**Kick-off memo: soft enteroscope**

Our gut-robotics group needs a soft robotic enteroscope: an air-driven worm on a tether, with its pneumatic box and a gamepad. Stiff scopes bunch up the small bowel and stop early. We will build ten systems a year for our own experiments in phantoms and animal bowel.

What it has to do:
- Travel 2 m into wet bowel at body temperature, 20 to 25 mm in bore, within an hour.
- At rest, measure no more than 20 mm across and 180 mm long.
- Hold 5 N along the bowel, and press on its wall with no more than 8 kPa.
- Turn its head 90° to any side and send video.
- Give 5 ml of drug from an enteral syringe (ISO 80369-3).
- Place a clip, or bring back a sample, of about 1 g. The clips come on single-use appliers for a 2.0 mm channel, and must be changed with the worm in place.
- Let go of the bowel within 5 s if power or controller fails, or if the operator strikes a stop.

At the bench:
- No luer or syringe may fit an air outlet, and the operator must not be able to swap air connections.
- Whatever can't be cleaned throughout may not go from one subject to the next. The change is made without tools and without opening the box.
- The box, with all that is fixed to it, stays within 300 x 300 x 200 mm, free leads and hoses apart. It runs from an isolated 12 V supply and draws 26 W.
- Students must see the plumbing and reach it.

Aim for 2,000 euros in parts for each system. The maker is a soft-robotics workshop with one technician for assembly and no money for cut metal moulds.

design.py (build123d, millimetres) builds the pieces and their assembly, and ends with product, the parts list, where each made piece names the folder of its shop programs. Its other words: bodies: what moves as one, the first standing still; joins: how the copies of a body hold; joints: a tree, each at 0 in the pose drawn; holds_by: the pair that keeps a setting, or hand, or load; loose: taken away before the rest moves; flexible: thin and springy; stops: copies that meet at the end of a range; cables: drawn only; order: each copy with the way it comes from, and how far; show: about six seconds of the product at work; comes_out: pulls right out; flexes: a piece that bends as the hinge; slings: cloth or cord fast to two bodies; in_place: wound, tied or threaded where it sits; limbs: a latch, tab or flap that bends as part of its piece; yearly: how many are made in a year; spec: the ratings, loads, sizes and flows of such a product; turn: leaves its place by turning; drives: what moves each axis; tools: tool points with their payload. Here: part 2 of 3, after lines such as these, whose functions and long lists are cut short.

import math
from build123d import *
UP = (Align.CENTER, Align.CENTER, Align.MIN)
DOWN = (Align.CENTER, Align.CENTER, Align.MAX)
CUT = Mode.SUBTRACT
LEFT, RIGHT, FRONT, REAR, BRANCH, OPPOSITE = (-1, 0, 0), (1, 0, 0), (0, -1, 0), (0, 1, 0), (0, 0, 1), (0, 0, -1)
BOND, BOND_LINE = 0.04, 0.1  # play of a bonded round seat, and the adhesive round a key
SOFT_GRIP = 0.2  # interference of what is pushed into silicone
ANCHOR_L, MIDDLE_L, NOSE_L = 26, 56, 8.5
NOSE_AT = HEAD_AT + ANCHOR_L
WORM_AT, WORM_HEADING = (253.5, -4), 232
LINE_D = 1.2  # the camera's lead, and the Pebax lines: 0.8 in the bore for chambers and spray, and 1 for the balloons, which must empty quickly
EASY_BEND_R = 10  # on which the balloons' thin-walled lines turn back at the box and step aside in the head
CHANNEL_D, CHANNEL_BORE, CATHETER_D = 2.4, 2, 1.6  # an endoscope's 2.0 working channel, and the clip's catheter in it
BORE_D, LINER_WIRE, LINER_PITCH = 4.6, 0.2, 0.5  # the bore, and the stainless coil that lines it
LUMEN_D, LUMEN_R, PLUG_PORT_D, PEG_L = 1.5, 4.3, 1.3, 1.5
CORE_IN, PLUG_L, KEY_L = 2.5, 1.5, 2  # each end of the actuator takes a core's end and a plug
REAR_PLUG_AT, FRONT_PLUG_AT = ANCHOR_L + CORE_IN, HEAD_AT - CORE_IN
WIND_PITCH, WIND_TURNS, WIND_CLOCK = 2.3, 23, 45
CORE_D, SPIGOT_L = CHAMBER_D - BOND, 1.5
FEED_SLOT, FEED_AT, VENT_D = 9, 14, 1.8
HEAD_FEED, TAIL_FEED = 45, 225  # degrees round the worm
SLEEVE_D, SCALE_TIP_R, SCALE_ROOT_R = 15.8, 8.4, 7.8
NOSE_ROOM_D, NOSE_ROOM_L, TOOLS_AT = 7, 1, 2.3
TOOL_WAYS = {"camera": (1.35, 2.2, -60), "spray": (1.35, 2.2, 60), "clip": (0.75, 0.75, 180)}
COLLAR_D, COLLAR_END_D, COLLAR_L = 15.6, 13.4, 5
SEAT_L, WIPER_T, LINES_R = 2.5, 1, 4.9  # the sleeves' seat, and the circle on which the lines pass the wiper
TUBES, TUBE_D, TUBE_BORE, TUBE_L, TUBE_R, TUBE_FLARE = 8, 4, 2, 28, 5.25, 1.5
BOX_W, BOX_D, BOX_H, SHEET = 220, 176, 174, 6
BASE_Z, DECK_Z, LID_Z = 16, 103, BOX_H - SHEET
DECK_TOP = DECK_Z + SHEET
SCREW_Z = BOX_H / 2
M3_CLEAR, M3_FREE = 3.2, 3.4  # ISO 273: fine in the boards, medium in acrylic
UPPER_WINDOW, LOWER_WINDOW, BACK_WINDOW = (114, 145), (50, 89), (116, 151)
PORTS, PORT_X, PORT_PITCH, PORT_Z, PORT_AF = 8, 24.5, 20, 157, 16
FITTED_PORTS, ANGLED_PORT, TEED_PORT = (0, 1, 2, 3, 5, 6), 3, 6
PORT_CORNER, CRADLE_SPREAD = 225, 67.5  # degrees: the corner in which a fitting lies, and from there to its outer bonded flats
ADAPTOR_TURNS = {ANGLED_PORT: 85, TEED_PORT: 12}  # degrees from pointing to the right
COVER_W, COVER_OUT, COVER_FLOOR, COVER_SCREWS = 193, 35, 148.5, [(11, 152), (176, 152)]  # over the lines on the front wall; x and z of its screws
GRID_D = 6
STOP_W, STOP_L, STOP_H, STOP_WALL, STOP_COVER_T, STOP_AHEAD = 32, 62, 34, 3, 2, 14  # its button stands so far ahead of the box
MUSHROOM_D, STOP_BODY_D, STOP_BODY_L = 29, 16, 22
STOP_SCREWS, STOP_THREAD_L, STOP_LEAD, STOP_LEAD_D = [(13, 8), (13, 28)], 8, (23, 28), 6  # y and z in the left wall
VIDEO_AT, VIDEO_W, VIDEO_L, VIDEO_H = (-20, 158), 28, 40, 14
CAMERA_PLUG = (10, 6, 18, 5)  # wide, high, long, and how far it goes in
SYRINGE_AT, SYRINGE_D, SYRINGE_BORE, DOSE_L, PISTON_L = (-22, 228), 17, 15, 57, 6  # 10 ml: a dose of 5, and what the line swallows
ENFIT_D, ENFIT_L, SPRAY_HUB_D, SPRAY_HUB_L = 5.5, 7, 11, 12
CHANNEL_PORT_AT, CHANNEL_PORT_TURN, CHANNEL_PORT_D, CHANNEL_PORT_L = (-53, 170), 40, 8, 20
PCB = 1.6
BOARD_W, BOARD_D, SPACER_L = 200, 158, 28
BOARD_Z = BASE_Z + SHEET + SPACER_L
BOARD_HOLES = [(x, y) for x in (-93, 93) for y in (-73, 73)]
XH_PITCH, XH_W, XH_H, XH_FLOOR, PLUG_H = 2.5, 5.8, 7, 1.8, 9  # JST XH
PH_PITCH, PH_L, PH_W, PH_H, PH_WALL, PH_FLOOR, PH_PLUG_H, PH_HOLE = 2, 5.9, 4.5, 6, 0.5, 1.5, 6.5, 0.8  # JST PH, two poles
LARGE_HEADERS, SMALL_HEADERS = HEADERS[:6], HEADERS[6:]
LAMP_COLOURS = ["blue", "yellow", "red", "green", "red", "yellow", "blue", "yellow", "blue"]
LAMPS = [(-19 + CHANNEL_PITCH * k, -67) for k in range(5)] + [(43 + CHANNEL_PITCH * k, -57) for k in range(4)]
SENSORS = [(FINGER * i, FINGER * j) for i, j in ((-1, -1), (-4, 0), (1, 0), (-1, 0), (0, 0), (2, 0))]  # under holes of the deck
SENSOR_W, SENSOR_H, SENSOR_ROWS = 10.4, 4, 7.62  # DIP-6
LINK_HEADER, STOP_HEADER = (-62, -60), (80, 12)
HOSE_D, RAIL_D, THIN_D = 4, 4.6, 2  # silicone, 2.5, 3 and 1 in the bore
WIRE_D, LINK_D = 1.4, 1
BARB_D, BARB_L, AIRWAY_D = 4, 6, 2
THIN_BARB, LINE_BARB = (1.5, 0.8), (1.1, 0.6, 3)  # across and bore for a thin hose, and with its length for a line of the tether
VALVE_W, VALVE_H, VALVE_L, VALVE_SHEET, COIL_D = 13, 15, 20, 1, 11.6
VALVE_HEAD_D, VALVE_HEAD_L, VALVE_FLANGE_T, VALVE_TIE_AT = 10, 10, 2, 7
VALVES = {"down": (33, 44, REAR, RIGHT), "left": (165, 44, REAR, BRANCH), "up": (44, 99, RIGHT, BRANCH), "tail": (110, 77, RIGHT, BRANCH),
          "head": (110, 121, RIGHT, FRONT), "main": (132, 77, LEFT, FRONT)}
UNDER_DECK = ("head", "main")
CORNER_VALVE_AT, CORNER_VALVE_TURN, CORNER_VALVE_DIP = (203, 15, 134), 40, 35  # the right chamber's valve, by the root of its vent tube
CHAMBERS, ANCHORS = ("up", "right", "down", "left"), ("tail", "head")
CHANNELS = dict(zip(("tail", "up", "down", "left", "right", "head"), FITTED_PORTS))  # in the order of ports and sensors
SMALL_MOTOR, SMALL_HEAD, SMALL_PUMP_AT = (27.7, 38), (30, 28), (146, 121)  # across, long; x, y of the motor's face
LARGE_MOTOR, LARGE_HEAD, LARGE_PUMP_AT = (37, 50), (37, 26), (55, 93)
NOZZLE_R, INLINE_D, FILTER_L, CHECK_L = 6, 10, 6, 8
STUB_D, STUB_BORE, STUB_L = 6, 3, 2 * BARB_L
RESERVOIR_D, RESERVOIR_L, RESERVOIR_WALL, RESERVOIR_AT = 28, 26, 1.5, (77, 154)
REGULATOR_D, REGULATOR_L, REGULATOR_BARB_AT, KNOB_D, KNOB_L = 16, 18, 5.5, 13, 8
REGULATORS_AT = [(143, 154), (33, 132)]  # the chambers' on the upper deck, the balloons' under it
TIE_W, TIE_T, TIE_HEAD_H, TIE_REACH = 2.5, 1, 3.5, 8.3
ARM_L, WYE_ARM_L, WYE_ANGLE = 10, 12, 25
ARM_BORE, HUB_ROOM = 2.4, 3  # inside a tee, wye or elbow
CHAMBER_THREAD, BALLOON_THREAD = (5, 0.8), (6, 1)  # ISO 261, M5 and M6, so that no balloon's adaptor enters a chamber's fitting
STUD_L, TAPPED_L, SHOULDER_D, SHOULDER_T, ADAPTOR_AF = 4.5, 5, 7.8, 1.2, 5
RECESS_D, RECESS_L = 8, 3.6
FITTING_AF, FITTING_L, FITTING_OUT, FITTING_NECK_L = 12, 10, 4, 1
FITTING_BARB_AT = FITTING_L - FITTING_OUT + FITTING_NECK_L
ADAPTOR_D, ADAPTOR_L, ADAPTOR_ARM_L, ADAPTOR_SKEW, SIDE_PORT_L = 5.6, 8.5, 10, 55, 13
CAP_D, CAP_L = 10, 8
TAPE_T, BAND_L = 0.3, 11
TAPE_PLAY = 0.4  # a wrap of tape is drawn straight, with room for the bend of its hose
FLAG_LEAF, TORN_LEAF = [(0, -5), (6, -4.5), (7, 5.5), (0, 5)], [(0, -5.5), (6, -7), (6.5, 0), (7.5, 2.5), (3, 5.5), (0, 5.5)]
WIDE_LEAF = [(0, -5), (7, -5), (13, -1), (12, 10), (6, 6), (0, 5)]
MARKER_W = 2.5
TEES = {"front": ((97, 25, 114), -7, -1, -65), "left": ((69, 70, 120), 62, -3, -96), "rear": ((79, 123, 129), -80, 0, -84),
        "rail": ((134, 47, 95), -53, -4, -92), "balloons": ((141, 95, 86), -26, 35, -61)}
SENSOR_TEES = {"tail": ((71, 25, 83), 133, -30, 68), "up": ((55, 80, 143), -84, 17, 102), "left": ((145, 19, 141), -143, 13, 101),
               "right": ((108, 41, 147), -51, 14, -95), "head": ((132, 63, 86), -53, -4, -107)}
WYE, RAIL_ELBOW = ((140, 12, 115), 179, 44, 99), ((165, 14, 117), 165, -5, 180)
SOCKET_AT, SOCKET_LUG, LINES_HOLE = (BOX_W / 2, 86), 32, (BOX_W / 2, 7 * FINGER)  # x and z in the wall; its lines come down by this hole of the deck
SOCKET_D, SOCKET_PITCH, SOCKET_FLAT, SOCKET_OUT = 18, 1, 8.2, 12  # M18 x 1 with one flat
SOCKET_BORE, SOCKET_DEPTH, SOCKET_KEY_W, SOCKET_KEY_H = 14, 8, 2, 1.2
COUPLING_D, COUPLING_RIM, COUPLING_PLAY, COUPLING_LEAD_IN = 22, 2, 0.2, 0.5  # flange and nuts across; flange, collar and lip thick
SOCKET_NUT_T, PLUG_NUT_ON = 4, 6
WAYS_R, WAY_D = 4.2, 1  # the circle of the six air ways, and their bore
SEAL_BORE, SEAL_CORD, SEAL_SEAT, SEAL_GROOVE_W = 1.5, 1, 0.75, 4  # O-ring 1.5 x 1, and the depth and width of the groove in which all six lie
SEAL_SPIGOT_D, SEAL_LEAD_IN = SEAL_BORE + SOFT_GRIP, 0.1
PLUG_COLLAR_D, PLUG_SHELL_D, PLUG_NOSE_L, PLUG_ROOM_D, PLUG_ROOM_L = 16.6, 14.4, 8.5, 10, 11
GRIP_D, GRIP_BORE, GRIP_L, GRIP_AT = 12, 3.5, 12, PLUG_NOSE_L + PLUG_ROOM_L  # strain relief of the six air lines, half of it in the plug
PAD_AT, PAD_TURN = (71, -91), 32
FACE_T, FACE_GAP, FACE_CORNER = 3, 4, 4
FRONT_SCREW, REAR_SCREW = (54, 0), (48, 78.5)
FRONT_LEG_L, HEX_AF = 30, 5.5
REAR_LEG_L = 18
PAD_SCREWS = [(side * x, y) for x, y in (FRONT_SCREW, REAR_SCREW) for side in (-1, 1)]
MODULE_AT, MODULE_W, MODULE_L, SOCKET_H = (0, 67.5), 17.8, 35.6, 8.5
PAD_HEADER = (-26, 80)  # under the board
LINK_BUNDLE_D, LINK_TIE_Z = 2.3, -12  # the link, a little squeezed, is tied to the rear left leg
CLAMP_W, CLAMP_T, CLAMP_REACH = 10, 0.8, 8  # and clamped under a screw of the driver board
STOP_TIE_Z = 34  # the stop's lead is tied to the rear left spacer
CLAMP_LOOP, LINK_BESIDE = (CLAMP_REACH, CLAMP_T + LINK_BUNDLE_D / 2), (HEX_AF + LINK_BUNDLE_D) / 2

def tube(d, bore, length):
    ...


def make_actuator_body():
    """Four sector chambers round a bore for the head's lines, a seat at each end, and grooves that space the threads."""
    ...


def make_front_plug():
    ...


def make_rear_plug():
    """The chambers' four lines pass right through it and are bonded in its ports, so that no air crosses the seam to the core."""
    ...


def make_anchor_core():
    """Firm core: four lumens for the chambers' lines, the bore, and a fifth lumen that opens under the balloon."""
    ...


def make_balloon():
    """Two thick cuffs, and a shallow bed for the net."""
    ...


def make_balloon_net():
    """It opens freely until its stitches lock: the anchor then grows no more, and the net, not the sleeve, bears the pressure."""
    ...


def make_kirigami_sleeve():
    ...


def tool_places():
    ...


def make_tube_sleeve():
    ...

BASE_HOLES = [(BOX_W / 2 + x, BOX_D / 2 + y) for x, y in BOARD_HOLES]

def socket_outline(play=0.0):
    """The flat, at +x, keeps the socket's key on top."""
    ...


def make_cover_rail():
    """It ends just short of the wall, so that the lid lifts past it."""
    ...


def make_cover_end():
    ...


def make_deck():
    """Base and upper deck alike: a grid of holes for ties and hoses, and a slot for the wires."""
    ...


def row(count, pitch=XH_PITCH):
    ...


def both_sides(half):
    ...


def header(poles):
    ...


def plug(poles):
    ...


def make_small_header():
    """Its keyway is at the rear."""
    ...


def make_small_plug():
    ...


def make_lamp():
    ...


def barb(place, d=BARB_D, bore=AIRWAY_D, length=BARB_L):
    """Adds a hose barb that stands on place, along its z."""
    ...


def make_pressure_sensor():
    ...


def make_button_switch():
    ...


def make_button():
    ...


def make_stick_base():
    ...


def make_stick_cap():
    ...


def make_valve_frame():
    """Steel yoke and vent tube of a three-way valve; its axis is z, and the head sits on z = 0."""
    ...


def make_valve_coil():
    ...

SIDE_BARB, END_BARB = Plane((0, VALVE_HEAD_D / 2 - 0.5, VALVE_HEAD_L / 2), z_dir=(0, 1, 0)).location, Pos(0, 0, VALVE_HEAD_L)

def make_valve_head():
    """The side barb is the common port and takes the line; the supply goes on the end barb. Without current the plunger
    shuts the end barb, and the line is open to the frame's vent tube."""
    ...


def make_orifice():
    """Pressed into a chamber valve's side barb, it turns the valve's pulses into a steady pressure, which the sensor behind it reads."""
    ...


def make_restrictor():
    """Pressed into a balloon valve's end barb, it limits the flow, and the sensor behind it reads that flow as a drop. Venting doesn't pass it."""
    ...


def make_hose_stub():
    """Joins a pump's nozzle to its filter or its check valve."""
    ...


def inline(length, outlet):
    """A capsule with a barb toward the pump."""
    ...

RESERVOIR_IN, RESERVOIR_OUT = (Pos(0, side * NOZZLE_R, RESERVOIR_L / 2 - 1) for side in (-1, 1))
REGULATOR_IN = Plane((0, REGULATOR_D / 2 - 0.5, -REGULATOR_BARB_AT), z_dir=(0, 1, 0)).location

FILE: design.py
def make_regulator(knob=False):
    """On a tee of its rail, it lets out what the pump gives above the set pressure. A nut locks its screw, or a knob turns it and clicks in."""
    with BuildPart() as regulator:
        Cylinder(REGULATOR_D / 2, REGULATOR_L)
        chamfer(regulator.edges().filter_by(GeomType.CIRCLE), 1)
        with Locations((0, 0, REGULATOR_L / 2)):
            add(hex_spacer(2, 4, 8))
            Cylinder(2, 5, align=UP)
        if knob:
            with BuildSketch(Plane.XY.offset(REGULATOR_L / 2 + 3)):
                Circle(KNOB_D / 2)
                with PolarLocations(KNOB_D / 2 + 0.4, 12):
                    Circle(1, mode=CUT)
            extrude(amount=KNOB_L)
        barb(REGULATOR_IN)
        with Locations(REGULATOR_IN):
            Hole(AIRWAY_D / 2, REGULATOR_D / 2)
        with Locations(Rot(180, 0, 0) * Pos(0, 0, REGULATOR_L / 2)):
            Hole(AIRWAY_D / 2, REGULATOR_L / 2)  # vent
    return regulator.part


def fitting_arms(turns):
    """The arms of a branch fitting lie in its xz plane; a turn counts from +z toward +x."""
    return [Rot(0, turn, 0) for turn in turns]


TEE_ARMS, WYE_ARMS, ELBOW_ARMS = fitting_arms((-90, 90, 0)), fitting_arms((90 - WYE_ANGLE, 90 + WYE_ANGLE, -90)), fitting_arms((90, 0))


def branch_fitting(arms, length=ARM_L, reducing=False):
    """A tee, wye or elbow with a barb on each arm; on a reducing one, the last is for a thin hose."""
    hub, sizes = length - BARB_L, [THIN_BARB if reducing and place is arms[-1] else (BARB_D, ARM_BORE) for place in arms]
    with BuildPart() as fitting:
        Sphere(2.7, rotation=(90, 0, 45))
        for place, size in zip(arms, sizes):
            with Locations(place):
                Cylinder(2.5, hub, align=UP)
            barb(place * Pos(0, 0, hub), *size)
        Cylinder(HUB_ROOM / 2, HUB_ROOM, rotation=(90, 0, 0), mode=CUT)
        for place, (_, bore) in zip(arms, sizes):
            with Locations(place):
                Cylinder(bore / 2, hub, align=UP, mode=CUT)
    return fitting.part


def stud(d):
    """Adds an adaptor's shoulder, and its thread below z = 0."""
    Cylinder(SHOULDER_D / 2, SHOULDER_T, align=UP)
    Cylinder(d / 2, STUD_L, align=DOWN)


def panel_fitting(d):
    """An eight-sided collar with a tapped port in its recess, and a hose barb; z = 0 is the wall's outer face."""
    with BuildPart() as fitting:
        with BuildSketch(Plane.XY.offset(FITTING_OUT)) as collar:
            RegularPolygon(FITTING_AF / 2, 8, major_radius=False)
            fillet(collar.vertices(), 2)
        extrude(amount=-FITTING_L)
        chamfer(fitting.faces().sort_by(Axis.Z)[-1].edges(), 0.5)
        Cylinder(ADAPTOR_D / 2, FITTING_BARB_AT, align=DOWN)
        with Locations((0, 0, FITTING_OUT)):
            CounterBoreHole(d / 2, RECESS_D / 2, RECESS_L, RECESS_L + TAPPED_L)
        barb(Rot(180, 0, 0) * Pos(0, 0, FITTING_BARB_AT))
        Hole(AIRWAY_D / 2)
    return fitting.part


ADAPTOR_KNEE = Pos(0, 0, ADAPTOR_ARM_L)
STRAIGHT_END, ANGLED_END = Pos(0, 0, ADAPTOR_L), ADAPTOR_KNEE * Rot(0, ADAPTOR_SKEW, 0) * Pos(0, 0, ADAPTOR_ARM_L)
TEE_END, TEE_SIDE = ADAPTOR_KNEE * Pos(0, 0, 4), ADAPTOR_KNEE * Pos(SIDE_PORT_L, 0, 0) * Rot(0, -90, 0)


def straight_adaptor(d):
    """It stays screwed in its fitting, and its barb takes the line to the tether's socket; z = 0 is its shoulder."""
    with BuildPart() as adaptor:
        Cylinder(ADAPTOR_D / 2, ADAPTOR_L, align=UP)
        fillet(adaptor.edges().sort_by(Axis.Z)[-1], 1)
        Box(ADAPTOR_AF, SHOULDER_D, ADAPTOR_L, align=UP, mode=Mode.INTERSECT)
        stud(d)
        barb(STRAIGHT_END, *LINE_BARB)
        Hole(LINE_BARB[1] / 2)
        Hole(AIRWAY_D / 2, STUD_L)
    return adaptor.part


def make_angled_adaptor():
    with BuildPart() as adaptor:
        Cylinder(ADAPTOR_D / 2, ADAPTOR_ARM_L, align=UP)
        with Locations(ADAPTOR_KNEE):
            Sphere(ADAPTOR_D / 2 + 0.3, rotation=(90, 0, 0))
        with Locations(ANGLED_END):
            Cylinder(ADAPTOR_D / 2 - 0.1, ADAPTOR_ARM_L, align=DOWN)
            Cylinder(SHOULDER_D / 2, SHOULDER_T, align=DOWN)  # finger flange
            Cylinder(LINE_BARB[1] / 2, ADAPTOR_ARM_L, align=DOWN, mode=CUT)
        stud(CHAMBER_THREAD[0])
        barb(ANGLED_END, *LINE_BARB)
        Hole(AIRWAY_D / 2, ADAPTOR_ARM_L + 1)
    return adaptor.part


def make_gauge_tee():
    """The head balloon's adaptor; its threaded side port takes a gauge."""
    with BuildPart() as tee:
        Cylinder(ADAPTOR_D / 2 + 0.3, TEE_END.position.Z, align=UP)
        fillet(tee.edges().sort_by(Axis.Z)[-1], 1)
        with Locations(TEE_SIDE):
            Cylinder(ADAPTOR_D / 2, SIDE_PORT_L, align=UP)
            Cylinder(BALLOON_THREAD[0] / 2, STUD_L, align=UP)
            Cylinder(0.4 * AIRWAY_D, SIDE_PORT_L, align=UP, mode=CUT)
        stud(BALLOON_THREAD[0])
        barb(TEE_END, *LINE_BARB)
        Hole(AIRWAY_D / 2, ADAPTOR_ARM_L + 1)
        Hole(LINE_BARB[1] / 2)
    return tee.part


def make_gauge_cap():
    """z = 0 is its mouth; its floor seals on the port's end."""
    with BuildPart() as cap:
        Cylinder(CAP_D / 2, CAP_L, align=DOWN)
        fillet(cap.edges().sort_by(Axis.Z)[0], 2)
        Hole(BALLOON_THREAD[0] / 2, STUD_L)
    return cap.part


WAY_TURNS = {name: Rot(0, 0, 270 + 60 * k) for k, name in enumerate(CHANNELS)}
WAY_PLACES = {name: turn * Pos(WAYS_R, 0) for name, turn in WAY_TURNS.items()}
SOCKET_BARBS = {name: place * Pos(0, 0, -SHEET - COUPLING_RIM) * Rot(180, 0, 0) for name, place in WAY_PLACES.items()}
PLUG_NUT_DEPTH = PLUG_NUT_ON + PLUG_NOSE_L - SOCKET_DEPTH + COUPLING_RIM


def make_tether_socket():
    """The box's only air outlet: six plain holes in a sunk floor, on which no luer holds; z = 0 is the wall's outer face."""
    with BuildPart() as socket:
        extrude(Pos(0, 0, -SHEET) * socket_outline(), amount=SHEET + SOCKET_OUT)
        chamfer(socket.edges().group_by(Axis.Z)[-1], COUPLING_LEAD_IN)
        with Locations((0, 0, -SHEET)):
            Cylinder(COUPLING_D / 2, COUPLING_RIM, align=DOWN)
        with Locations((0, 0, SOCKET_OUT)):
            Hole(SOCKET_BORE / 2, SOCKET_DEPTH)
        with Locations((SOCKET_BORE / 2 - SOCKET_KEY_H, 0, SOCKET_OUT)):
            Box(SOCKET_KEY_H + COUPLING_PLAY, SOCKET_KEY_W, SOCKET_DEPTH, align=(Align.MIN, Align.CENTER, Align.MAX))
        for place in SOCKET_BARBS.values():
            barb(place, *LINE_BARB)
            with Locations(place * Pos(0, 0, -1)):
                Hole(LINE_BARB[1] / 2)
                Cylinder(WAY_D / 2, SHEET + SOCKET_OUT, align=DOWN, mode=CUT)
    return socket.part


def make_tether_plug():
    """The worm's six air lines are bonded in its nose and potted in the room behind; z = 0 is its face, which seats on the socket's floor.
    Each O-ring is stretched over a spigot, which holds it and keeps its way open; the groove round them vents by the keyway."""
    with BuildPart() as body:
        Cylinder((SOCKET_BORE - COUPLING_PLAY) / 2, PLUG_NOSE_L, align=UP)
        chamfer(body.edges().sort_by(Axis.Z)[0], COUPLING_LEAD_IN)
        with Locations((SOCKET_BORE / 2, 0)):
            Box(2 * SOCKET_KEY_H + COUPLING_PLAY, SOCKET_KEY_W + COUPLING_PLAY, PLUG_NOSE_L, align=UP, mode=CUT)  # keyway
        with Locations((0, 0, PLUG_NOSE_L)):
            Cylinder(PLUG_COLLAR_D / 2, COUPLING_RIM, align=UP)
            Cylinder(PLUG_SHELL_D / 2, PLUG_ROOM_L + GRIP_L / 2, align=UP)
            with Locations((0, 0, 2 * COUPLING_RIM + COUPLING_PLAY)):
                Cone(PLUG_SHELL_D / 2 + 0.4, PLUG_SHELL_D / 2, 1.5, align=UP)  # bead that keeps the nut on
            Cylinder(PLUG_ROOM_D / 2, PLUG_ROOM_L, align=UP, mode=CUT)
        with Locations((0, 0, GRIP_AT)):
            Cylinder((GRIP_D - SOFT_GRIP) / 2, GRIP_L, align=UP, mode=CUT)
        add(tube(2 * WAYS_R + SEAL_GROOVE_W, 2 * WAYS_R - SEAL_GROOVE_W, SEAL_SEAT), mode=CUT)
        with Locations(*WAY_PLACES.values()):
            Cone(SEAL_BORE / 2, SEAL_SPIGOT_D / 2, SEAL_LEAD_IN, align=UP)
            with Locations((0, 0, SEAL_LEAD_IN)):
                Cylinder(SEAL_SPIGOT_D / 2, SEAL_SEAT, align=UP)
            with Locations((0, 0, PLUG_NOSE_L)):
                CounterBoreHole(WAY_D / 2, (LINE_D + BOND) / 2, BARB_L, PLUG_NOSE_L)
    return body.part


def make_plug_nut():
    """It reaches the socket's thread only once the key is in the keyway; z = 0 is its mouth."""
    with BuildPart() as nut:
        with BuildSketch():
            Circle(COUPLING_D / 2)
            Circle((PLUG_SHELL_D + COUPLING_PLAY) / 2, mode=CUT)
            with PolarLocations(COUPLING_D / 2 + 0.5, 18):
                Circle(1, mode=CUT)
        extrude(amount=PLUG_NUT_DEPTH + COUPLING_RIM)
        Cylinder(SOCKET_D / 2, PLUG_NUT_DEPTH, align=UP, mode=CUT)
    return nut.part


def make_plug_seal():
    with BuildPart() as ring:
        Torus((SEAL_BORE + SEAL_CORD) / 2, SEAL_CORD / 2)
    return ring.part


def tape(length, leaf=None):
    """Tape wrapped round a hose, which lies along z; its two ends are stuck together as a leaf."""
    with BuildPart() as tag:
        Cylinder(HOSE_D / 2 + TAPE_PLAY + TAPE_T, length)
        if leaf:
            with BuildSketch(Plane.XZ):
                Polygon(*leaf, align=None)
            extrude(amount=TAPE_T, both=True)
        Hole(HOSE_D / 2 + TAPE_PLAY)
    return tag.part


def tape_flag(leaf):
    return tape(leaf[-1][1] - leaf[0][1], leaf)


def make_hose_marker():
    """A ring with its lock, along z."""
    with BuildPart() as marker:
        with BuildSketch():
            Circle(RAIL_D / 2 + 1.2)
            with Locations((RAIL_D / 2 + 1.5, 0)):
                RectangleRounded(3, 4, 0.8)
        extrude(amount=MARKER_W / 2, both=True)
        with Locations((RAIL_D / 2 + 1.8, 0)):
            Box(2.4, 3, 2 * MARKER_W)
        Hole(RAIL_D / 2 + 0.1)
    return marker.part


def tie_band(inside, head_y):
    with BuildPart() as tie:
        with BuildSketch():
            offset(inside, TIE_T)
            add(inside, mode=CUT)
        extrude(amount=TIE_W / 2, both=True)
        with Locations((0, head_y, 0)):
            Box(4.5, TIE_HEAD_H, 4.5, align=(Align.CENTER, Align.MAX, Align.CENTER))
    return tie.part


def cable_tie(width, height, corner, head_on_top=False):
    """Round a square part that lies on the deck (y = 0) and through the grid holes to either side of it."""
    with BuildSketch() as inside:
        with Locations((0, height / 2)):
            RectangleRounded(width, height, corner)
        Rectangle(2 * TIE_REACH, SHEET, align=(Align.CENTER, Align.MAX))
        if width < 2 * TIE_REACH:
            make_hull()
    return tie_band(inside.sketch, height + TIE_HEAD_H if head_on_top else -SHEET)


def round_tie(d):
    """The same round a cylinder, on which it lands at a tangent."""
    landing = Vector(0, -d / 2).rotate(Axis.Z, 2 * math.degrees(math.atan2(TIE_REACH, d / 2))) + Vector(0, d / 2)
    with BuildSketch() as inside:
        with Locations((0, d / 2)):
            Circle(d / 2)
        Polygon(*both_sides([(TIE_REACH, -SHEET), (TIE_REACH, 0), (landing.X, landing.Y)]), align=None)
    return tie_band(inside.sketch, -SHEET)


def leg_tie(bundle_d):
    """Round a hexagon spacer and a lead beside it."""
    with BuildSketch() as inside:
        RegularPolygon(HEX_AF / 2, 6, major_radius=False)
        with Locations((0, (HEX_AF + bundle_d) / 2)):
            Circle(bundle_d / 2)
        make_hull()
    return tie_band(inside.sketch, -HEX_AF / 2)


def make_link_clamp():
    """A P-clip, shut; its loop lies along x."""
    with BuildPart() as clamp:
        with BuildSketch(Plane.YZ):
            with Locations((CLAMP_REACH, 0)):
                Rectangle(CLAMP_REACH + 4.5, 2 * CLAMP_T, align=(Align.MAX, Align.MIN))
            with Locations(CLAMP_LOOP):
                Circle(LINK_BUNDLE_D / 2 + CLAMP_T)
                Circle(LINK_BUNDLE_D / 2, mode=CUT)
        extrude(amount=CLAMP_W / 2, both=True)
        Hole(M3_CLEAR / 2)
    return clamp.part


# ================================================================ Fasteners
def pan_screw(length):
    with BuildPart() as screw:
        Cylinder(2.8, 2.4, align=UP)
        fillet(screw.edges().sort_by(Axis.Z)[-1], 1.2)
        Cylinder(1.5, length, align=DOWN)
        with Locations((0, 0, 2.4)):
            for turn in (0, 90):
                Box(3, 0.7, 1.4, rotation=(0, 0, turn), align=DOWN, mode=CUT)
    return screw.part


def hex_spacer(length, bore=3, flats=HEX_AF):
    with BuildPart() as spacer:
        with BuildSketch():
            RegularPolygon(flats / 2, 6, major_radius=False)
            Circle(bore / 2, mode=CUT)
        extrude(amount=length)
    return spacer.part


def make_corner_nut():
    with BuildPart() as nut:
        Cylinder(2.6, 4, align=UP)  # crown of the nylon ring
        fillet(nut.edges().sort_by(Axis.Z)[-1], 0.5)
        add(hex_spacer(2.4))
        Hole(1.5)
    return nut.part


# ================================================================ Where everything sits
def frame(origin, x_dir, z_dir):
    return Plane(origin, x_dir=x_dir, z_dir=z_dir).location


def slung(centre, heading, rise, roll):
    return Pos(*centre) * Rot(0, 0, heading) * Rot(0, -rise, 0) * Rot(roll, 0, 0)


WORM_AHEAD = Vector(1, 0, 0).rotate(Axis.Z, WORM_HEADING)
WORM = frame((*WORM_AT, SCALE_TIP_R), (0, 0, 1), WORM_AHEAD)

TUBE_PLACES = [WORM * Rot(0, 0, k * 360 / TUBES) * Pos(TUBE_R, 0, SEAT_L - COLLAR_L) * Rot(0, 180 - TUBE_FLARE, 0) for k in range(TUBES)]
NOSE = WORM * Pos(0, 0, NOSE_AT) * Rot(0, 0, HEAD_FEED)
TOOL_PLACES = {name: NOSE * place for name, place in tool_places().items()}
HANDLE = Pos(-90, 93, 4) * Rot(0, 0, 65)  # it lies behind the gamepad
CHANNEL_PORT = Pos(*CHANNEL_PORT_AT, CHANNEL_PORT_D / 2) * Rot(0, 0, CHANNEL_PORT_TURN) * Rot(0, 90, 0)
VIDEO = Pos(*VIDEO_AT, VIDEO_H / 2)
SYRINGE = frame((*SYRINGE_AT, SYRINGE_D / 2), (1, 0, 0), (0, 1, 0))
SPRAY_HUB = SYRINGE * Pos(0, 0, -1.5) * Rot(180, 0, 0)

FRONT_WALL = frame((0, SHEET, 0), (1, 0, 0), (0, -1, 0))
BACK_WALL = Pos(0, BOX_D - SHEET, 0) * FRONT_WALL
LEFT_WALL = frame((0, 0, 0), (0, 1, 0), (1, 0, 0))
CORNERS = [frame((x, y, SCREW_Z), (0, 0, 1), (way, 0, 0)) for x, way in ((0, -1), (BOX_W, 1)) for y in (SHEET / 2, BOX_D - SHEET / 2)]
# Each fitting lies in the lower left corner of its octagon, where it is bonded on four flats; the far corner stays open.
PORT_DROP = (PORT_AF - FITTING_AF) / 2 / math.cos(math.pi / 8) * math.sqrt(0.5)
PORT_PLACES = {k: frame((PORT_X + k * PORT_PITCH - PORT_DROP, 0, PORT_Z - PORT_DROP), RIGHT, FRONT) for k in FITTED_PORTS}
ADAPTOR_PLACES = {k: place * Pos(0, 0, FITTING_OUT - RECESS_L) * Rot(0, 0, ADAPTOR_TURNS.get(k, 0)) for k, place in PORT_PLACES.items()}
BALLOON_PORTS = [CHANNELS[name] for name in ANCHORS]
CHAMBER_PORTS = [k for k in FITTED_PORTS if k not in BALLOON_PORTS]
STRAIGHT_PORTS = [k for k in CHAMBER_PORTS if k != ANGLED_PORT]
GAUGE_CAP = ADAPTOR_PLACES[TEED_PORT] * TEE_SIDE * Pos(0, 0, STUD_L)
SOCKET = frame((SOCKET_AT[0], BOX_D, SOCKET_AT[1]), BRANCH, REAR)
TETHER_PLUG = SOCKET * Pos(0, 0, SOCKET_OUT - SOCKET_DEPTH)
GRIP = TETHER_PLUG * Pos(0, 0, GRIP_AT)
STOP = Pos(-STOP_W / 2, -STOP_AHEAD)

BOARD = Pos(BOX_W / 2, BOX_D / 2, BOARD_Z)
BOARD_TOP = BOARD * Pos(0, 0, PCB)
FLIP = Rot(180, 0, 0)

# The gamepad stands on its front legs and rests its rear right leg on the sill of the lower window.
PAD_STACK = FACE_T + FACE_GAP + PCB
LEG_STEP = FRONT_LEG_L - REAR_LEG_L
PAD_TILT = math.asin(LOWER_WINDOW[0] / math.hypot(REAR_SCREW[1], LEG_STEP)) - math.atan2(LEG_STEP, REAR_SCREW[1])
PAD_Z = (PAD_STACK + FRONT_LEG_L) * math.cos(PAD_TILT) + HEX_AF / 2 * math.sin(PAD_TILT)
PAD = Pos(*PAD_AT, PAD_Z) * Rot(0, 0, PAD_TURN) * Rot(math.degrees(PAD_TILT), 0, 0)
PAD_BOARD = PAD * Pos(0, 0, -PAD_STACK)
PAD_TOP = PAD_BOARD * Pos(0, 0, PCB)
MODULE = PAD_TOP * Pos(*MODULE_AT, SOCKET_H)
LINK_TIE = PAD_BOARD * Pos(*PAD_SCREWS[2], LINK_TIE_Z) * Rot(0, 0, 180)
LINK_CLAMP = BOARD_TOP * Pos(*BOARD_HOLES[0])
STOP_TIE = Pos(*BASE_HOLES[1], STOP_TIE_Z) * Rot(0, 0, 180)

HEADER_PLACES = [*[BOARD_TOP * Pos(*p) for p in LARGE_HEADERS], BOARD * Pos(*STOP_HEADER) * FLIP]
SMALL_HEADER_PLACES = [BOARD_TOP * Pos(*p) for p in SMALL_HEADERS]
WIDE_HEADER_PLACES = [BOARD_TOP * Pos(*LINK_HEADER), PAD_BOARD * Pos(*PAD_HEADER) * FLIP]

# A valve's leads leave toward its -x: to the right or the front, and downward on the corner valve.
VALVE_PLACES = {name: frame((x, y, DECK_Z - VALVE_H / 2 if name in UNDER_DECK else DECK_TOP + VALVE_H / 2), LEFT if way == REAR else REAR, way)
                * Pos(0, 0, VALVE_L / 2 - VALVE_TIE_AT) for name, (x, y, way, _) in VALVES.items()}
VALVE_HEADS = {name: frame(VALVE_PLACES[name].position, Vector(side).cross(Vector(way)), way) for name, (_, _, way, side) in VALVES.items()}
VALVE_TIES = {name: frame((x, y, DECK_Z + SHEET / 2), Vector(OPPOSITE if name in UNDER_DECK else BRANCH).cross(Vector(way)), way) * Pos(0, SHEET / 2)
              for name, (x, y, way, _) in VALVES.items()}
REAR_VALVE_TIE = VALVE_TIES.pop("up")  # the pump hangs under it, so its head lies on top
CORNER_VALVE = Pos(*CORNER_VALVE_AT) * Rot(0, 0, 90 + CORNER_VALVE_TURN)
VALVE_PLACES["right"] = CORNER_VALVE * Rot(0, 90 + CORNER_VALVE_DIP, 0) * Rot(0, 0, 180) * Pos(0, 0, VALVE_L)
VALVE_HEADS["right"] = VALVE_PLACES["right"] * Rot(0, 0, -90)
CLEAT = CORNER_VALVE * Pos(0, -VALVE_H / 2, DECK_TOP - CORNER_VALVE_AT[2]) * Rot(90, 0, 0)
SMALL_PUMP = frame((*SMALL_PUMP_AT, DECK_TOP + SMALL_HEAD[0] / 2), (0, -1, 0), (-1, 0, 0))
LARGE_PUMP = frame((*LARGE_PUMP_AT, DECK_Z - LARGE_HEAD[0] / 2), (1, 0, 0), (0, 1, 0))
PUMPS = [(SMALL_PUMP, SMALL_HEAD[1]), (LARGE_PUMP, LARGE_HEAD[1])]
STUBS = [pump * Pos(side * NOZZLE_R, 0, length) for side in (-1, 1) for pump, length in PUMPS]
FILTERS, CHECKS = ([stub * Pos(0, 0, STUB_L) for stub in stubs] for stubs in (STUBS[:2], STUBS[2:]))
RESERVOIR = frame((*RESERVOIR_AT, DECK_TOP + RESERVOIR_D / 2), (1, 0, 0), (0, -1, 0))
REGULATORS = [frame((*REGULATORS_AT[0], DECK_TOP + REGULATOR_D / 2), (-1, 0, 0), (0, 1, 0)) * Rot(0, 0, -60),
              frame((*REGULATORS_AT[1], DECK_Z - REGULATOR_D / 2), (1, 0, 0), (0, 1, 0))]
REGULATOR_STUB = REGULATORS[1] * REGULATOR_IN * Pos(0, 0, 0.5)
TEE_PLACES = {name: slung(*place) for name, place in TEES.items()}
TEE_PLACES["regulator"] = frame((REGULATOR_STUB * Pos(0, 0, STUB_L + ARM_L - BARB_L)).position, (3, -1, 0), (0, 0, 1))
SENSOR_TEE_PLACES = {name: slung(*place) for name, place in SENSOR_TEES.items()}


def tie_across_x(x, y):
    return frame((x, y, DECK_TOP), (1, 0, 0), (0, -1, 0))


def tie_underneath(x, y):
    return tie_across_x(x, y) * Pos(0, -SHEET, 0) * FLIP


def tie_across_y(x, y):
    return frame((x, y, DECK_TOP), (0, 1, 0), (1, 0, 0))


# ================================================================ Hoses, wires and tether
def port(place, x=0, y=0, z=0, way=(0, 0, 1)):
    """A point on a placed piece, and the way in which a lead leaves it."""
    point = (place * Pos(x, y, z)).position
    return point, (place * Pos(Vector(x, y, z) + Vector(way))).position - point


def through(start, via, end, body="frame"):
    points = [start[0], *map(Vector, via), end[0]]
    ways = [start[1], *[(b - a).normalized() + (c - b).normalized() for a, b, c in zip(points, points[1:], points[2:])], -end[1]]
    return [[body, list(point), list(way.normalized())] for point, way in zip(points, ways)]


def arm_ends(place, arms=TEE_ARMS, length=ARM_L):
    return [port(place * arm, z=length) for arm in arms]


INTO, ONWARD, ASIDE = range(3)
TEE = {name: arm_ends(place) for name, place in TEE_PLACES.items()}
TAP = {"down": arm_ends(slung(*WYE), WYE_ARMS, WYE_ARM_L), **{name: arm_ends(place) for name, place in SENSOR_TEE_PLACES.items()}}
ELBOW_OUT, ELBOW_IN = arm_ends(slung(*RAIL_ELBOW), ELBOW_ARMS)
SUPPLY = {name: port(head * END_BARB, z=BARB_L) for name, head in VALVE_HEADS.items()}
OUTLET = {name: port(head * SIDE_BARB, z=BARB_L) for name, head in VALVE_HEADS.items()}

# name: diameter, from, to
HOSES = {
    "pump to reservoir": (HOSE_D, port(CHECKS[0], z=CHECK_L + BARB_L), port(RESERVOIR * RESERVOIR_IN, z=BARB_L)),
    "reservoir outlet": (HOSE_D, port(RESERVOIR * RESERVOIR_OUT, z=BARB_L), TEE["rear"][INTO]),
    "chamber regulator": (HOSE_D, TEE["rear"][ASIDE], port(REGULATORS[0] * REGULATOR_IN, z=BARB_L)),
    "main supply": (HOSE_D, TEE["rear"][ONWARD], SUPPLY["main"]),
    "main outlet": (HOSE_D, OUTLET["main"], TEE["rail"][INTO]),
    "left supply": (HOSE_D, TEE["rail"][ASIDE], SUPPLY["left"]),
    "rail riser": (HOSE_D, TEE["rail"][ONWARD], ELBOW_IN),
    "front rail": (RAIL_D, ELBOW_OUT, TEE["front"][ONWARD]),
    "right supply": (HOSE_D, TEE["front"][ASIDE], SUPPLY["right"]),
    "left rail": (RAIL_D, TEE["front"][INTO], TEE["left"][INTO]),
    "down supply": (HOSE_D, TEE["left"][ASIDE], SUPPLY["down"]),
    "up supply": (HOSE_D, TEE["left"][ONWARD], SUPPLY["up"]),
    "balloon regulator": (HOSE_D, port(CHECKS[1], z=CHECK_L + BARB_L), TEE["regulator"][INTO]),
    "balloon rail": (HOSE_D, TEE["regulator"][ONWARD], TEE["balloons"][INTO]),
    "tail supply": (HOSE_D, TEE["balloons"][ONWARD], SUPPLY["tail"]),
    "head supply": (HOSE_D, TEE["balloons"][ASIDE], SUPPLY["head"]),
    **{f"{name} outlet": (HOSE_D, OUTLET[name], TAP[name][INTO]) for name in CHANNELS},
    **{f"{name} port": (HOSE_D, TAP[name][ONWARD], port(PORT_PLACES[k], z=-FITTING_BARB_AT - BARB_L, way=OPPOSITE)) for name, k in CHANNELS.items()},
    **{f"{name} sensor": (THIN_D, TAP[name][ASIDE], port(BOARD_TOP, *sensor, SENSOR_H + BARB_L)) for name, sensor in zip(CHANNELS, SENSORS)},
}

# The box's own six lines: each starts on its adaptor's barb, turns back through the open corner of its octagon,
# crosses the deck, and drops through it to its barb on the tether's socket
IN_DECK = {name: frame((*LINES_HOLE, DECK_TOP), REAR, OPPOSITE) * turn * Pos(GRID_D / 2 - LINE_D, 0) for name, turn in WAY_TURNS.items()}
PORT_GAP = PORT_DROP + (PORT_AF - LINE_D) / 2 * math.sqrt(0.5) - 0.3
ADAPTOR_ENDS = {k: ADAPTOR_PLACES[k] * {ANGLED_PORT: ANGLED_END, TEED_PORT: TEE_END}.get(k, STRAIGHT_END) for k in FITTED_PORTS}
LINES = {
    **{f"{name} bight": (LINE_D, port(ADAPTOR_ENDS[k], z=LINE_BARB[2]), port(PORT_PLACES[k], PORT_GAP, PORT_GAP)) for name, k in CHANNELS.items()},
    **{f"{name} line": (LINE_D, port(PORT_PLACES[k], PORT_GAP, PORT_GAP, -SHEET, OPPOSITE), port(IN_DECK[name], way=OPPOSITE)) for name, k in CHANNELS.items()},
}

# Headers from left to right; each feeds a red and a black wire.
COILS = {name: port(place, -COIL_D / 2 - 1.2, 0, 4 - VALVE_L, LEFT) for name, place in VALVE_PLACES.items()}
LOADS = {**{name: COILS[name] for name in ("down", "up", "tail", "head", "left", "right")},
         "balloon pump": port(LARGE_PUMP, z=-LARGE_MOTOR[1] - 4, way=OPPOSITE), "main": COILS["main"],
         "chamber pump": port(SMALL_PUMP, 0, -1.5, -SMALL_MOTOR[1] - 3, (0, -1, -1))}
TAGS = {"balloon pump": Vector(LARGE_MOTOR[0] / 3, 0, 0), "chamber pump": Vector(0, -SMALL_MOTOR[0] / 3, 0),
        **{name: port(place, way=REAR)[1] for name, place in VALVE_PLACES.items()}}
PLUG_TOPS = [*[(place, XH_PITCH, XH_FLOOR + PLUG_H) for place in HEADER_PLACES[:-1]], *[(place, PH_PITCH, PH_FLOOR + PH_PLUG_H) for place in SMALL_HEADER_PLACES]]
WIRES = {f"{name} {colour}": (WIRE_D, port(place, side * pitch / 2, 0, top), (load[0] + side * TAGS[name], load[1]))
         for (name, load), (place, pitch, top) in zip(LOADS.items(), PLUG_TOPS) for colour, side in (("red", -1), ("black", 1))}
STOP_WIRES = {name: (WIRE_D, port(HEADER_PLACES[-1], side * XH_PITCH / 2, 0, XH_FLOOR + PLUG_H),
                     port(STOP_TIE, -side * WIRE_D / 2, HEX_AF / 2 + WIRE_D, -TIE_W, OPPOSITE)) for name, side in (("stop loop", 1), ("stop return", -1))}

# The points that each lead passes on its way.
WAYS = {
    "pump to reservoir": [(82, 119, 122)],
    "chamber regulator": [(100, 130, 131), (123, 146, 127)],
    "main supply": [(87, 92, 121), (90, 86, 98), (98, 80, 93)],
    "left supply": [(168, 72, 89), (175, 85, 96), (176, 88, 108), (172, 82, 117)],
    "rail riser": [(159, 17, 94)],
    "right supply": [(104, 46, 123), (118, 56, 123), (138, 63, 123), (160, 64, 122), (170, 60, 120), (177, 47, 112)],
    "left rail": [(69, 31, 118), (60, 42, 120)],
    "down supply": [(41, 76, 117)],
    "up supply": [(74, 93, 118)],
    "balloon regulator": [(52, 163, 79), (24, 163, 71), (13, 142, 70)],
    "balloon rail": [(76, 121, 70), (112, 109, 72)],
    "tail supply": [(153, 89, 98), (153, 87, 112), (146, 82, 119)],
    "head supply": [(140, 115, 94)],
    "tail outlet": [(113, 73, 138), (101, 54, 139), (87, 30, 144), (94, 14, 133), (95, 11, 123), (91, 13, 111)],
    "up outlet": [(53, 97, 134)],
    "down outlet": [(53, 53, 116), (75, 61, 115), (96, 64, 124), (111, 50, 139), (122, 31, 135), (127, 21, 127)],
    "left outlet": [(163, 47, 137)],
    "right outlet": [(170, 43, 139), (163, 49, 144), (151, 63, 155), (138, 70, 161), (115, 78, 164), (100, 76, 158), (96, 62, 146)],
    "head outlet": [(118, 100, 94), (119, 90, 91), (122, 79, 88)],
    "tail port": [(55, 37, 77), (45, 34, 84), (44, 15, 101), (40, 14, 112), (33, 21, 123), (23, 48, 138), (20, 54, 151), (19, 49, 161), (18, 37, 164)],
    "up port": [(56, 62, 149), (53, 49, 154), (48, 37, 156)],
    "down port": [(123, 7, 132), (115, 14, 136), (95, 39, 137), (83, 52, 144), (71, 56, 160), (61, 42, 164), (63, 18, 156)],
    "left port": [(126, 11, 147), (107, 29, 152), (96, 29, 153)],
    "right port": [(122, 21, 154)],
    "head port": [(165, 19, 95), (178, 13, 111), (188, 12, 125), (191, 15, 141), (184, 26, 151), (167, 38, 154), (157, 38, 153), (148, 30, 150)],
    "tail sensor": [(84, 48, 88), (87, 61, 78)],
    "up sensor": [(34, 79, 135), (24, 84, 121), (22, 88, 99)],
    "down sensor": [(154, 19, 100), (148, 51, 92), (135, 82, 79)],
    "left sensor": [(113, 47, 130), (92, 61, 116), (87, 71, 96), (88, 85, 74)],
    "right sensor": [(123, 56, 143), (122, 78, 128), (111, 88, 109)],
    "head sensor": [(149, 80, 77), (153, 86, 69)],
    "up bight": [(49, -20, 161)],
    "down bight": [(69, -20, 161)],
    "left bight": [(86, -18, 171), (90, -12, 171)],
    "right bight": [(129, -20, 161)],
    "tail line": [(35, 35, 152), (46, 64, 142), (60, 93, 136), (81, 125, 133), (101, 148, 124)],
    "up line": [(53, 32, 157), (61, 66, 141), (72, 96, 135), (85, 125, 134), (104, 149, 123)],
    "down line": [(68, 29, 155), (68, 62, 141), (76, 103, 133), (93, 131, 132), (108, 149, 123)],
    "left line": [(91, 40, 154), (89, 71, 143), (87, 104, 135), (97, 128, 125), (110, 148, 121)],
    "right line": [(125, 27, 156), (101, 61, 144), (89, 101, 135), (96, 124, 123), (107, 147, 121)],
    "head line": [(147, 31, 155), (123, 63, 136), (110, 87, 125), (110, 113, 114), (107, 142, 122)],
    "down red": [(77, 40, 73), (75, 18, 97), (65, 15, 108), (47, 29, 115)],
    "down black": [(81, 38, 76), (82, 16, 102), (76, 18, 115), (57, 28, 117)],
    "up red": [(91, 29, 89), (85, 16, 104), (84, 18, 113), (46, 55, 124), (32, 81, 117)],
    "up black": [(93, 41, 71), (97, 16, 102), (64, 35, 126), (55, 63, 124), (33, 84, 118)],
    "tail red": [(93, 34, 78), (83, 13, 108), (84, 11, 124), (54, 53, 147), (43, 82, 165), (42, 103, 163), (71, 108, 149), (89, 64, 137), (94, 62, 119)],
    "tail black": [(105, 41, 69), (97, 13, 107), (95, 30, 111), (98, 50, 119)],
    "head red": [(113, 49, 76), (103, 78, 89)],
    "head black": [(116, 49, 76), (104, 80, 91)],
    "left red": [(132, 38, 75), (165, 14, 95), (175, 15, 113), (178, 27, 116)],
    "left black": [(136, 39, 78), (166, 16, 93), (183, 15, 108), (183, 26, 116)],
    "right red": [(146, 42, 77), (177, 18, 97), (189, 12, 109), (202, 11, 119)],
    "right black": [(150, 41, 78), (177, 20, 94), (190, 14, 110), (204, 13, 120)],
    "balloon pump red": [(152, 41, 67), (133, 31, 75), (92, 18, 81), (43, 23, 77)],
    "balloon pump black": [(151, 40, 72), (111, 26, 79), (73, 30, 81)],
    "main red": [(172, 52, 83), (145, 53, 90)],
    "main black": [(170, 43, 75), (155, 53, 95)],
    "chamber pump red": [(182, 49, 73), (187, 77, 82), (193, 114, 79), (198, 143, 83), (199, 155, 96), (198, 153, 109), (192, 133, 118)],
    "chamber pump black": [(185, 50, 75), (193, 95, 86), (198, 110, 105)],
    "stop loop": [(196, 89, 24), (207, 70, 31), (212, 76, 51), (213, 100, 55), (216, 134, 64), (218, 152, 70), (218, 158, 59), (215, 140, 55), (212, 122, 49), (199, 122, 42), (120, 140, 36), (38, 152, 24)],
    "stop return": [(178, 110, 29), (120, 143, 33), (37, 155, 24)],
}

# Tape: the hose, which of its points, and the way in which the leaf stands off.
FLAGS = [("down outlet", 5, (-2, -1, 0)), ("up port", 2, OPPOSITE)]
TORN_FLAGS = [("tail outlet", 4, (-3, -1, 0))]
WIDE_FLAGS = [("left port", 3, (0, -1, -2))]
BANDS = [("tail port", 8), ("down port", 6), ("right outlet", 6), ("right outlet", 3), ("head port", 7)]
MARKER = frame(ELBOW_OUT[0] + MARKER_W / 2 * ELBOW_OUT[1], Vector(0, 2, 1).cross(ELBOW_OUT[1]), ELBOW_OUT[1])


def way_of(name, table):
    _, start, end = table[name]
    return through(start, WAYS.get(name, []), end)


def coil(centre, r, rise, first, last, z=1.2):
    """Quarter turns first to last of a lead that lies coiled, anticlockwise from +x, and sinks by rise in each turn."""
    return [Vector(*centre, z + rise * (last - q) / 4) + Vector(r, 0).rotate(Axis.Z, 90 * q) for q in range(first, last + 1)]


# The link is 1.4 m long: a loop under the gamepad, round the stop to a coil on the floor, and in by the left window
LINK_COIL_AT, LINK_COIL_R, LINK_TURNS = (-38, 84), 25, 6
LINK_LOOP = [(-27, 74, -17), (-34, 67, -11), (-42, 69, -4)]
LINK_DOWN, LINK_UP = [(-8, -40, 30), (-33, -32, 22), (-37, 2, 17), (-34, 38, 14), (-16, 62, 15)], [(-67, 84, 2), (-54, 54, 12), (-18, 40, 41), (-3, 26, 54)]
LINK_ARCH = [(32, 23, 61), (37, 21, 72), (45, 23, 74)]
# The stop's lead runs from its tie along the base deck, and through the left wall to the switch
STOP_RUN, STOP_IN = [(17, 149, 44), (20, 118, 34), (22, 44, 28)], [(-15, 12, 25)]


def stop_wire(name, side):
    _, _, (point, way) = STOP_WIRES[name]
    apart = side * WIRE_D / 2
    run, inside = ([Vector(p) + Vector(apart, 0) for p in points] for points in (STOP_RUN, STOP_IN))
    into, out_of = (port(LEFT_WALL, STOP_LEAD[0] - apart, STOP_LEAD[1], z, way) for z, way in ((SHEET, BRANCH), (-STOP_WALL, OPPOSITE)))
    terminal = port(STOP, apart, STOP_BODY_D / 2, STOP_H - STOP_BODY_L / 2, (0, 1, 0))
    return way_of(name, STOP_WIRES) + through((point - 2 * TIE_W * way, -way), run, into) + through(out_of, inside, terminal)


def link_core(k):
    """One of the link's four wires: they lie in a row at the plugs, and in a square between them."""
    start, end = (port(WIDE_HEADER_PLACES[n], *row(4)[k], XH_FLOOR + PLUG_H) for n in (1, 0))
    above, below = (port(LINK_TIE, 0, LINK_BESIDE, side * TIE_W, (0, 0, side)) for side in (1, -1))
    outside, inside = (port(LINK_CLAMP, side * CLAMP_W / 2, *CLAMP_LOOP, (side, 0, 0)) for side in (-1, 1))
    loops = coil(LINK_COIL_AT, LINK_COIL_R, 2.2, 0, 4 * LINK_TURNS + 1)
    points = [*through(start, [port(PAD_BOARD, *p)[0] for p in LINK_LOOP], above, "gamepad"),
              *through(below, [*LINK_DOWN, *loops, *LINK_UP], outside), *through(inside, LINK_ARCH, end)]
    points[len(LINK_LOOP) + 2][0] = "gamepad"
    for point in points[1:-1]:
        section = frame(point[1], Vector(point[2]).cross(Vector(0, 0, 1)), point[2])
        point[1] = list(port(section * Rot(0, 0, 90 * k), LINK_D / 2, LINK_D / 2)[0])
    return points


def flag_place(name, k, leaf=BRANCH):
    """The tape's middle lies against the outside of the hose's bend."""
    (before, _), (point, way), (after, _) = ((Vector(p), Vector(w)) for _, p, w in way_of(name, HOSES)[k - 1:k + 2])
    inward = ((before - point).normalized() + (after - point).normalized()).normalized()
    return frame(point + TAPE_PLAY * inward, way.cross(Vector(leaf)).cross(way), way)


# The tether's loose lines between the coil and the worm: x, y on the floor, in the order of the tube sleeves.
LOOSE = [
    [(201, 238), (238, 211), (252, 162), (259, 124), (274, 96), (288, 72), (281, 50)],
    [(198, 249), (234, 230), (247, 191), (255, 141), (270, 110), (287, 96), (298, 78), (281, 56)],
    [(196, 256), (230, 247), (246, 212), (256, 156), (273, 134), (286, 110), (300, 78), (284, 54)],
    [(202, 236), (224, 226), (240, 200), (252, 159), (264, 136), (275, 108), (289, 72), (284, 50)],
    [(194, 262), (212, 264), (239, 244), (272, 183), (296, 128), (299, 69), (288, 42)],
    [(202, 235), (234, 213), (246, 175), (252, 136), (272, 93), (288, 69), (286, 42)],
    [(200, 244), (223, 241), (242, 214), (251, 172), (251, 142), (259, 100), (272, 80), (287, 64), (284, 38)],
    [(201, 239), (240, 225), (254, 183), (256, 143), (264, 115), (279, 94), (291, 61), (284, 36)],
]
LOOSE_Z = [7, 5, 3, 2, 1, 4, 6, 8]
BUNDLE_DROP, BUNDLE_R = [(105, 225, 79), (89, 228, 65), (64, 217, 50), (54, 204, 34), (66, 194, 22)], 1.4  # the air lines behind the box
COIL_AT, COIL_R, COIL_TURNS = (90, 240), 44, 7  # the rest of the tether lies coiled behind the box


def on_worm(body, r, angle, z):
    """A point of a line inside the worm, heading forward."""
    return [body, list((WORM * Rot(0, 0, angle) * Pos(r, 0, z)).position), list(WORM_AHEAD)]


def tether(k, start, approach, first, inside):
    """Line k from its near end, round the coil from its quarter first, over the floor and into the worm; line 8 is the working channel."""
    d = CHANNEL_D if k == TUBES else LINE_D
    loops = coil(COIL_AT, COIL_R + 1.6 * k, d + 0.2, first, 4 * COIL_TURNS - 1, z=d / 2 + 0.6)
    loose = [(x + 2 * (k == TUBES), y, LOOSE_Z[k % TUBES]) for x, y in LOOSE[k % TUBES]]
    end = port(TUBE_PLACES[k], z=TUBE_L) if k < TUBES else port(WORM, z=SEAT_L - COLLAR_L - TUBE_L, way=OPPOSITE)
    points = through(start, [*approach, *loops, *loose], end)
    points[-1][0] = "tail"
    return d, [*points, on_worm("tail", LINES_R * (k < TUBES), k * 360 / TUBES, SEAT_L - COLLAR_L), *inside]


def bight(name):
    """From the adaptor back to its octagon. A balloon's line would kink in so narrow a turn: it takes a wider loop and a counter-bend."""
    points = way_of(f"{name} bight", LINES)
    if name in ANCHORS:
        over = math.acos(math.hypot(PORT_GAP, PORT_GAP) / 2 / EASY_BEND_R)
        centre = PORT_PLACES[CHANNELS[name]] * Rot(0, 0, PORT_CORNER - 180) * Pos(EASY_BEND_R, 0, 2 * EASY_BEND_R * math.sin(over))
        points[1:1] = [["frame", *map(list, port(centre * Rot(0, turn, 0), -EASY_BEND_R))] for turn in (0, 60, 120, 180, 180 + math.degrees(over))]
    return points


def box_line(name):
    """Under the deck, a quarter circle leads it onto its barb."""
    hole, tip = IN_DECK[name].position, port(SOCKET * SOCKET_BARBS[name], z=LINE_BARB[2])[0]
    r = tip.Y - hole.Y
    centre = frame(tip, hole - tip + Vector(0, r), REAR) * Pos(r, 0)
    drop = [["frame", *map(list, port(centre * Rot(0, turn, 0), -r))] for turn in (-90, -45, 0)]
    return [*bight(name), *way_of(f"{name} line", LINES), *drop]


def air_line(name, k, inside):
    """From its seat in the plug through the grip; then all six lie in a ring, down to the coil."""
    seat, in_grip = TETHER_PLUG * WAY_PLACES[name] * Pos(0, 0, PLUG_NOSE_L), GRIP * WAY_TURNS[name] * Pos(LINE_D, 0)
    section, drop = GRIP, []
    for _, point, way in through(port(GRIP, z=GRIP_L), BUNDLE_DROP, (Vector(COIL_AT[0], COIL_AT[1] - COIL_R), Vector(LEFT)))[1:-1]:
        section = frame(point, port(section, way=REAR)[1].cross(Vector(way)), way)
        drop.append(port(section * WAY_TURNS[name], BUNDLE_R)[0])
    d, points = tether(k, port(in_grip, z=GRIP_L), drop, -1, inside)
    return d, [*[["frame", *map(list, end)] for end in (port(seat, z=-BARB_L), port(seat), port(in_grip))], *points]


def to_chamber(angle):
    return [on_worm("tail", LUMEN_R, angle, z) for z in (SPIGOT_L, REAR_PLUG_AT + PLUG_L + KEY_L)]

def up_the_bore(r, angle, last):
    """The head's lines come in by the nearest slot; they slide in the liner, the wiper and their tube sleeves as the actuator extends."""
    slot = TAIL_FEED + 90 * round((angle - TAIL_FEED) / 90)
    return [on_worm("tail", r, slot, SPIGOT_L + FEED_SLOT),
            *[on_worm(body, r, angle, z) for body, z in (("tail", ANCHOR_L), ("middle", ANCHOR_L + MIDDLE_L / 2), ("head", last))]]


def to_head_balloon():
    """The air line leaves the bore where the liner ends, and steps out to its lumen by two arcs."""
    r = TOOL_WAYS["spray"][0]
    slant = math.acos(1 - (LUMEN_R - r) / 2 / EASY_BEND_R)
    half = EASY_BEND_R * math.sin(slant)
    middle = WORM * Rot(0, 0, HEAD_FEED) * Pos((r + LUMEN_R) / 2, 0, FRONT_PLUG_AT + half) * Rot(0, math.degrees(slant), 0)
    return [*up_the_bore(r, HEAD_FEED, FRONT_PLUG_AT), ["head", *map(list, port(middle))],
            *[on_worm("head", LUMEN_R, HEAD_FEED, FRONT_PLUG_AT + z) for z in (2 * half, FEED_AT - 1)]]


def to_tool(name):
    """The three lines are bonded in the front half of the head's core, which takes their pull."""
    bore_r, nose_r, angle = TOOL_WAYS[name]
    return [*up_the_bore(bore_r, HEAD_FEED + angle, NOSE_AT - 2 * SPIGOT_L), on_worm("head", nose_r, HEAD_FEED + angle, NOSE_AT + TOOLS_AT)]


def bore_liner():
    """An open wire coil, bedded in adhesive from plug to plug: it stretches and bends with the hub, and keeps the chambers' air from closing the bore."""
    r, quarters = (BORE_D - LINER_WIRE - BOND) / 2, round(4 * (FRONT_PLUG_AT - REAR_PLUG_AT) / LINER_PITCH)
    places = [WORM * Rot(0, 0, 90 * q) * Pos(r, 0, REAR_PLUG_AT + q * LINER_PITCH / 4) for q in range(quarters + 1)]
    return [["tail" if 2 * q < quarters else "head", *map(list, port(place, way=(0, 1, LINER_PITCH / (2 * math.pi * r))))] for q, place in enumerate(places)]


TRANSLUCENT, PEBAX = "#c9cfe6 rubber", "#b4bbda rubber"
TETHER = [
    *[air_line(name, 2 * k, to_chamber(90 * k)) for k, name in enumerate(CHAMBERS)],
    air_line("tail", 5, [on_worm("tail", LUMEN_R, TAIL_FEED, z) for z in (SPIGOT_L, SPIGOT_L + FEED_AT - 1)]),
    air_line("head", 1, to_head_balloon()),
    tether(3, port(SPRAY_HUB, z=SPRAY_HUB_L), [(-6, 197, 12), (40, 192, 20), (74, 196, 21)], -1, to_tool("spray")),
    tether(7, port(VIDEO, y=CAMERA_PLUG[2], way=(0, 1, 0)), [(-6, 189, 9), (40, 186, 17), (69, 198, 17)], -1, to_tool("camera")),
    tether(8, port(CHANNEL_PORT, z=CHANNEL_PORT_L), [(-14, 191, 4), (40, 183, 10)], 7, to_tool("clip")),
]
# The catheter is drawn up to its port; from there it lies in the working channel, as far as the clip
CATHETER = through(port(HANDLE, x=69, way=RIGHT), [], port(CHANNEL_PORT, way=OPPOSITE))

# ================================================================ The assembly
if __name__ == "__main__":
    sleeve, balloon, net, core, tube_sleeve = make_kirigami_sleeve(), make_balloon(), make_balloon_net(), make_anchor_core(), make_tube_sleeve()
    deck, lamp, sensor = make_deck(), make_lamp(), make_pressure_sensor()
    cover_rail, cover_end, cover_spacer = make_cover_rail(), make_cover_end(), hex_spacer(COVER_OUT)
    long_screw, short_screw, nut = pan_screw(20), pan_screw(12), make_corner_nut()
    board_spacer, face_spacer = hex_spacer(SPACER_L), hex_spacer(FACE_GAP, M3_CLEAR)
    front_leg, rear_leg = hex_spacer(FRONT_LEG_L), hex_spacer(REAR_LEG_L)
    header_2, header_4, plug_2, plug_4 = header(2), header(4), plug(2), plug(4)
    small_header, small_plug = make_small_header(), make_small_plug()
    valve_frame, valve_coil, valve_head = make_valve_frame(), make_valve_coil(), make_valve_head()
    valve_tie, large_tie = cable_tie(VALVE_W, VALVE_H, 0.2), round_tie(LARGE_MOTOR[0])
    hose_stub, intake_filter, check_valve = make_hose_stub(), inline(FILTER_L, False), inline(CHECK_L, True)
    tee, sensor_tee = branch_fitting(TEE_ARMS), branch_fitting(TEE_ARMS, reducing=True)
    flag, torn_flag, wide_flag, band = tape_flag(FLAG_LEAF), tape_flag(TORN_LEAF), tape_flag(WIDE_LEAF), tape(BAND_L)
    regulator_tie, orifice, restrictor = round_tie(REGULATOR_D), make_orifice(), make_restrictor()
    fitting, balloon_fitting = panel_fitting(CHAMBER_THREAD[0]), panel_fitting(BALLOON_THREAD[0])
    adaptor, plug_seal = straight_adaptor(CHAMBER_THREAD[0]), make_plug_seal()
    switch, button, stick_base, stick_cap = make_button_switch(), make_button(), make_stick_base(), make_stick_cap()
    wound = WORM * Pos(0, 0, ANCHOR_L) * Rot(0, 0, WIND_CLOCK)

    def lamps(colour):
        return [BOARD_TOP * Pos(*p) * lamp for p, c in zip(LAMPS, LAMP_COLOURS) if c == colour]

    assembly = Compound(children=[
        wound * make_actuator_body(),  # Actuator body-1
        WORM * Pos(0, 0, REAR_PLUG_AT) * Rot(0, 0, TAIL_FEED) * make_rear_plug(),  # Rear plug-1
        WORM * Pos(0, 0, FRONT_PLUG_AT) * Rot(0, 0, HEAD_FEED) * FLIP * make_front_plug(),  # Front plug-1
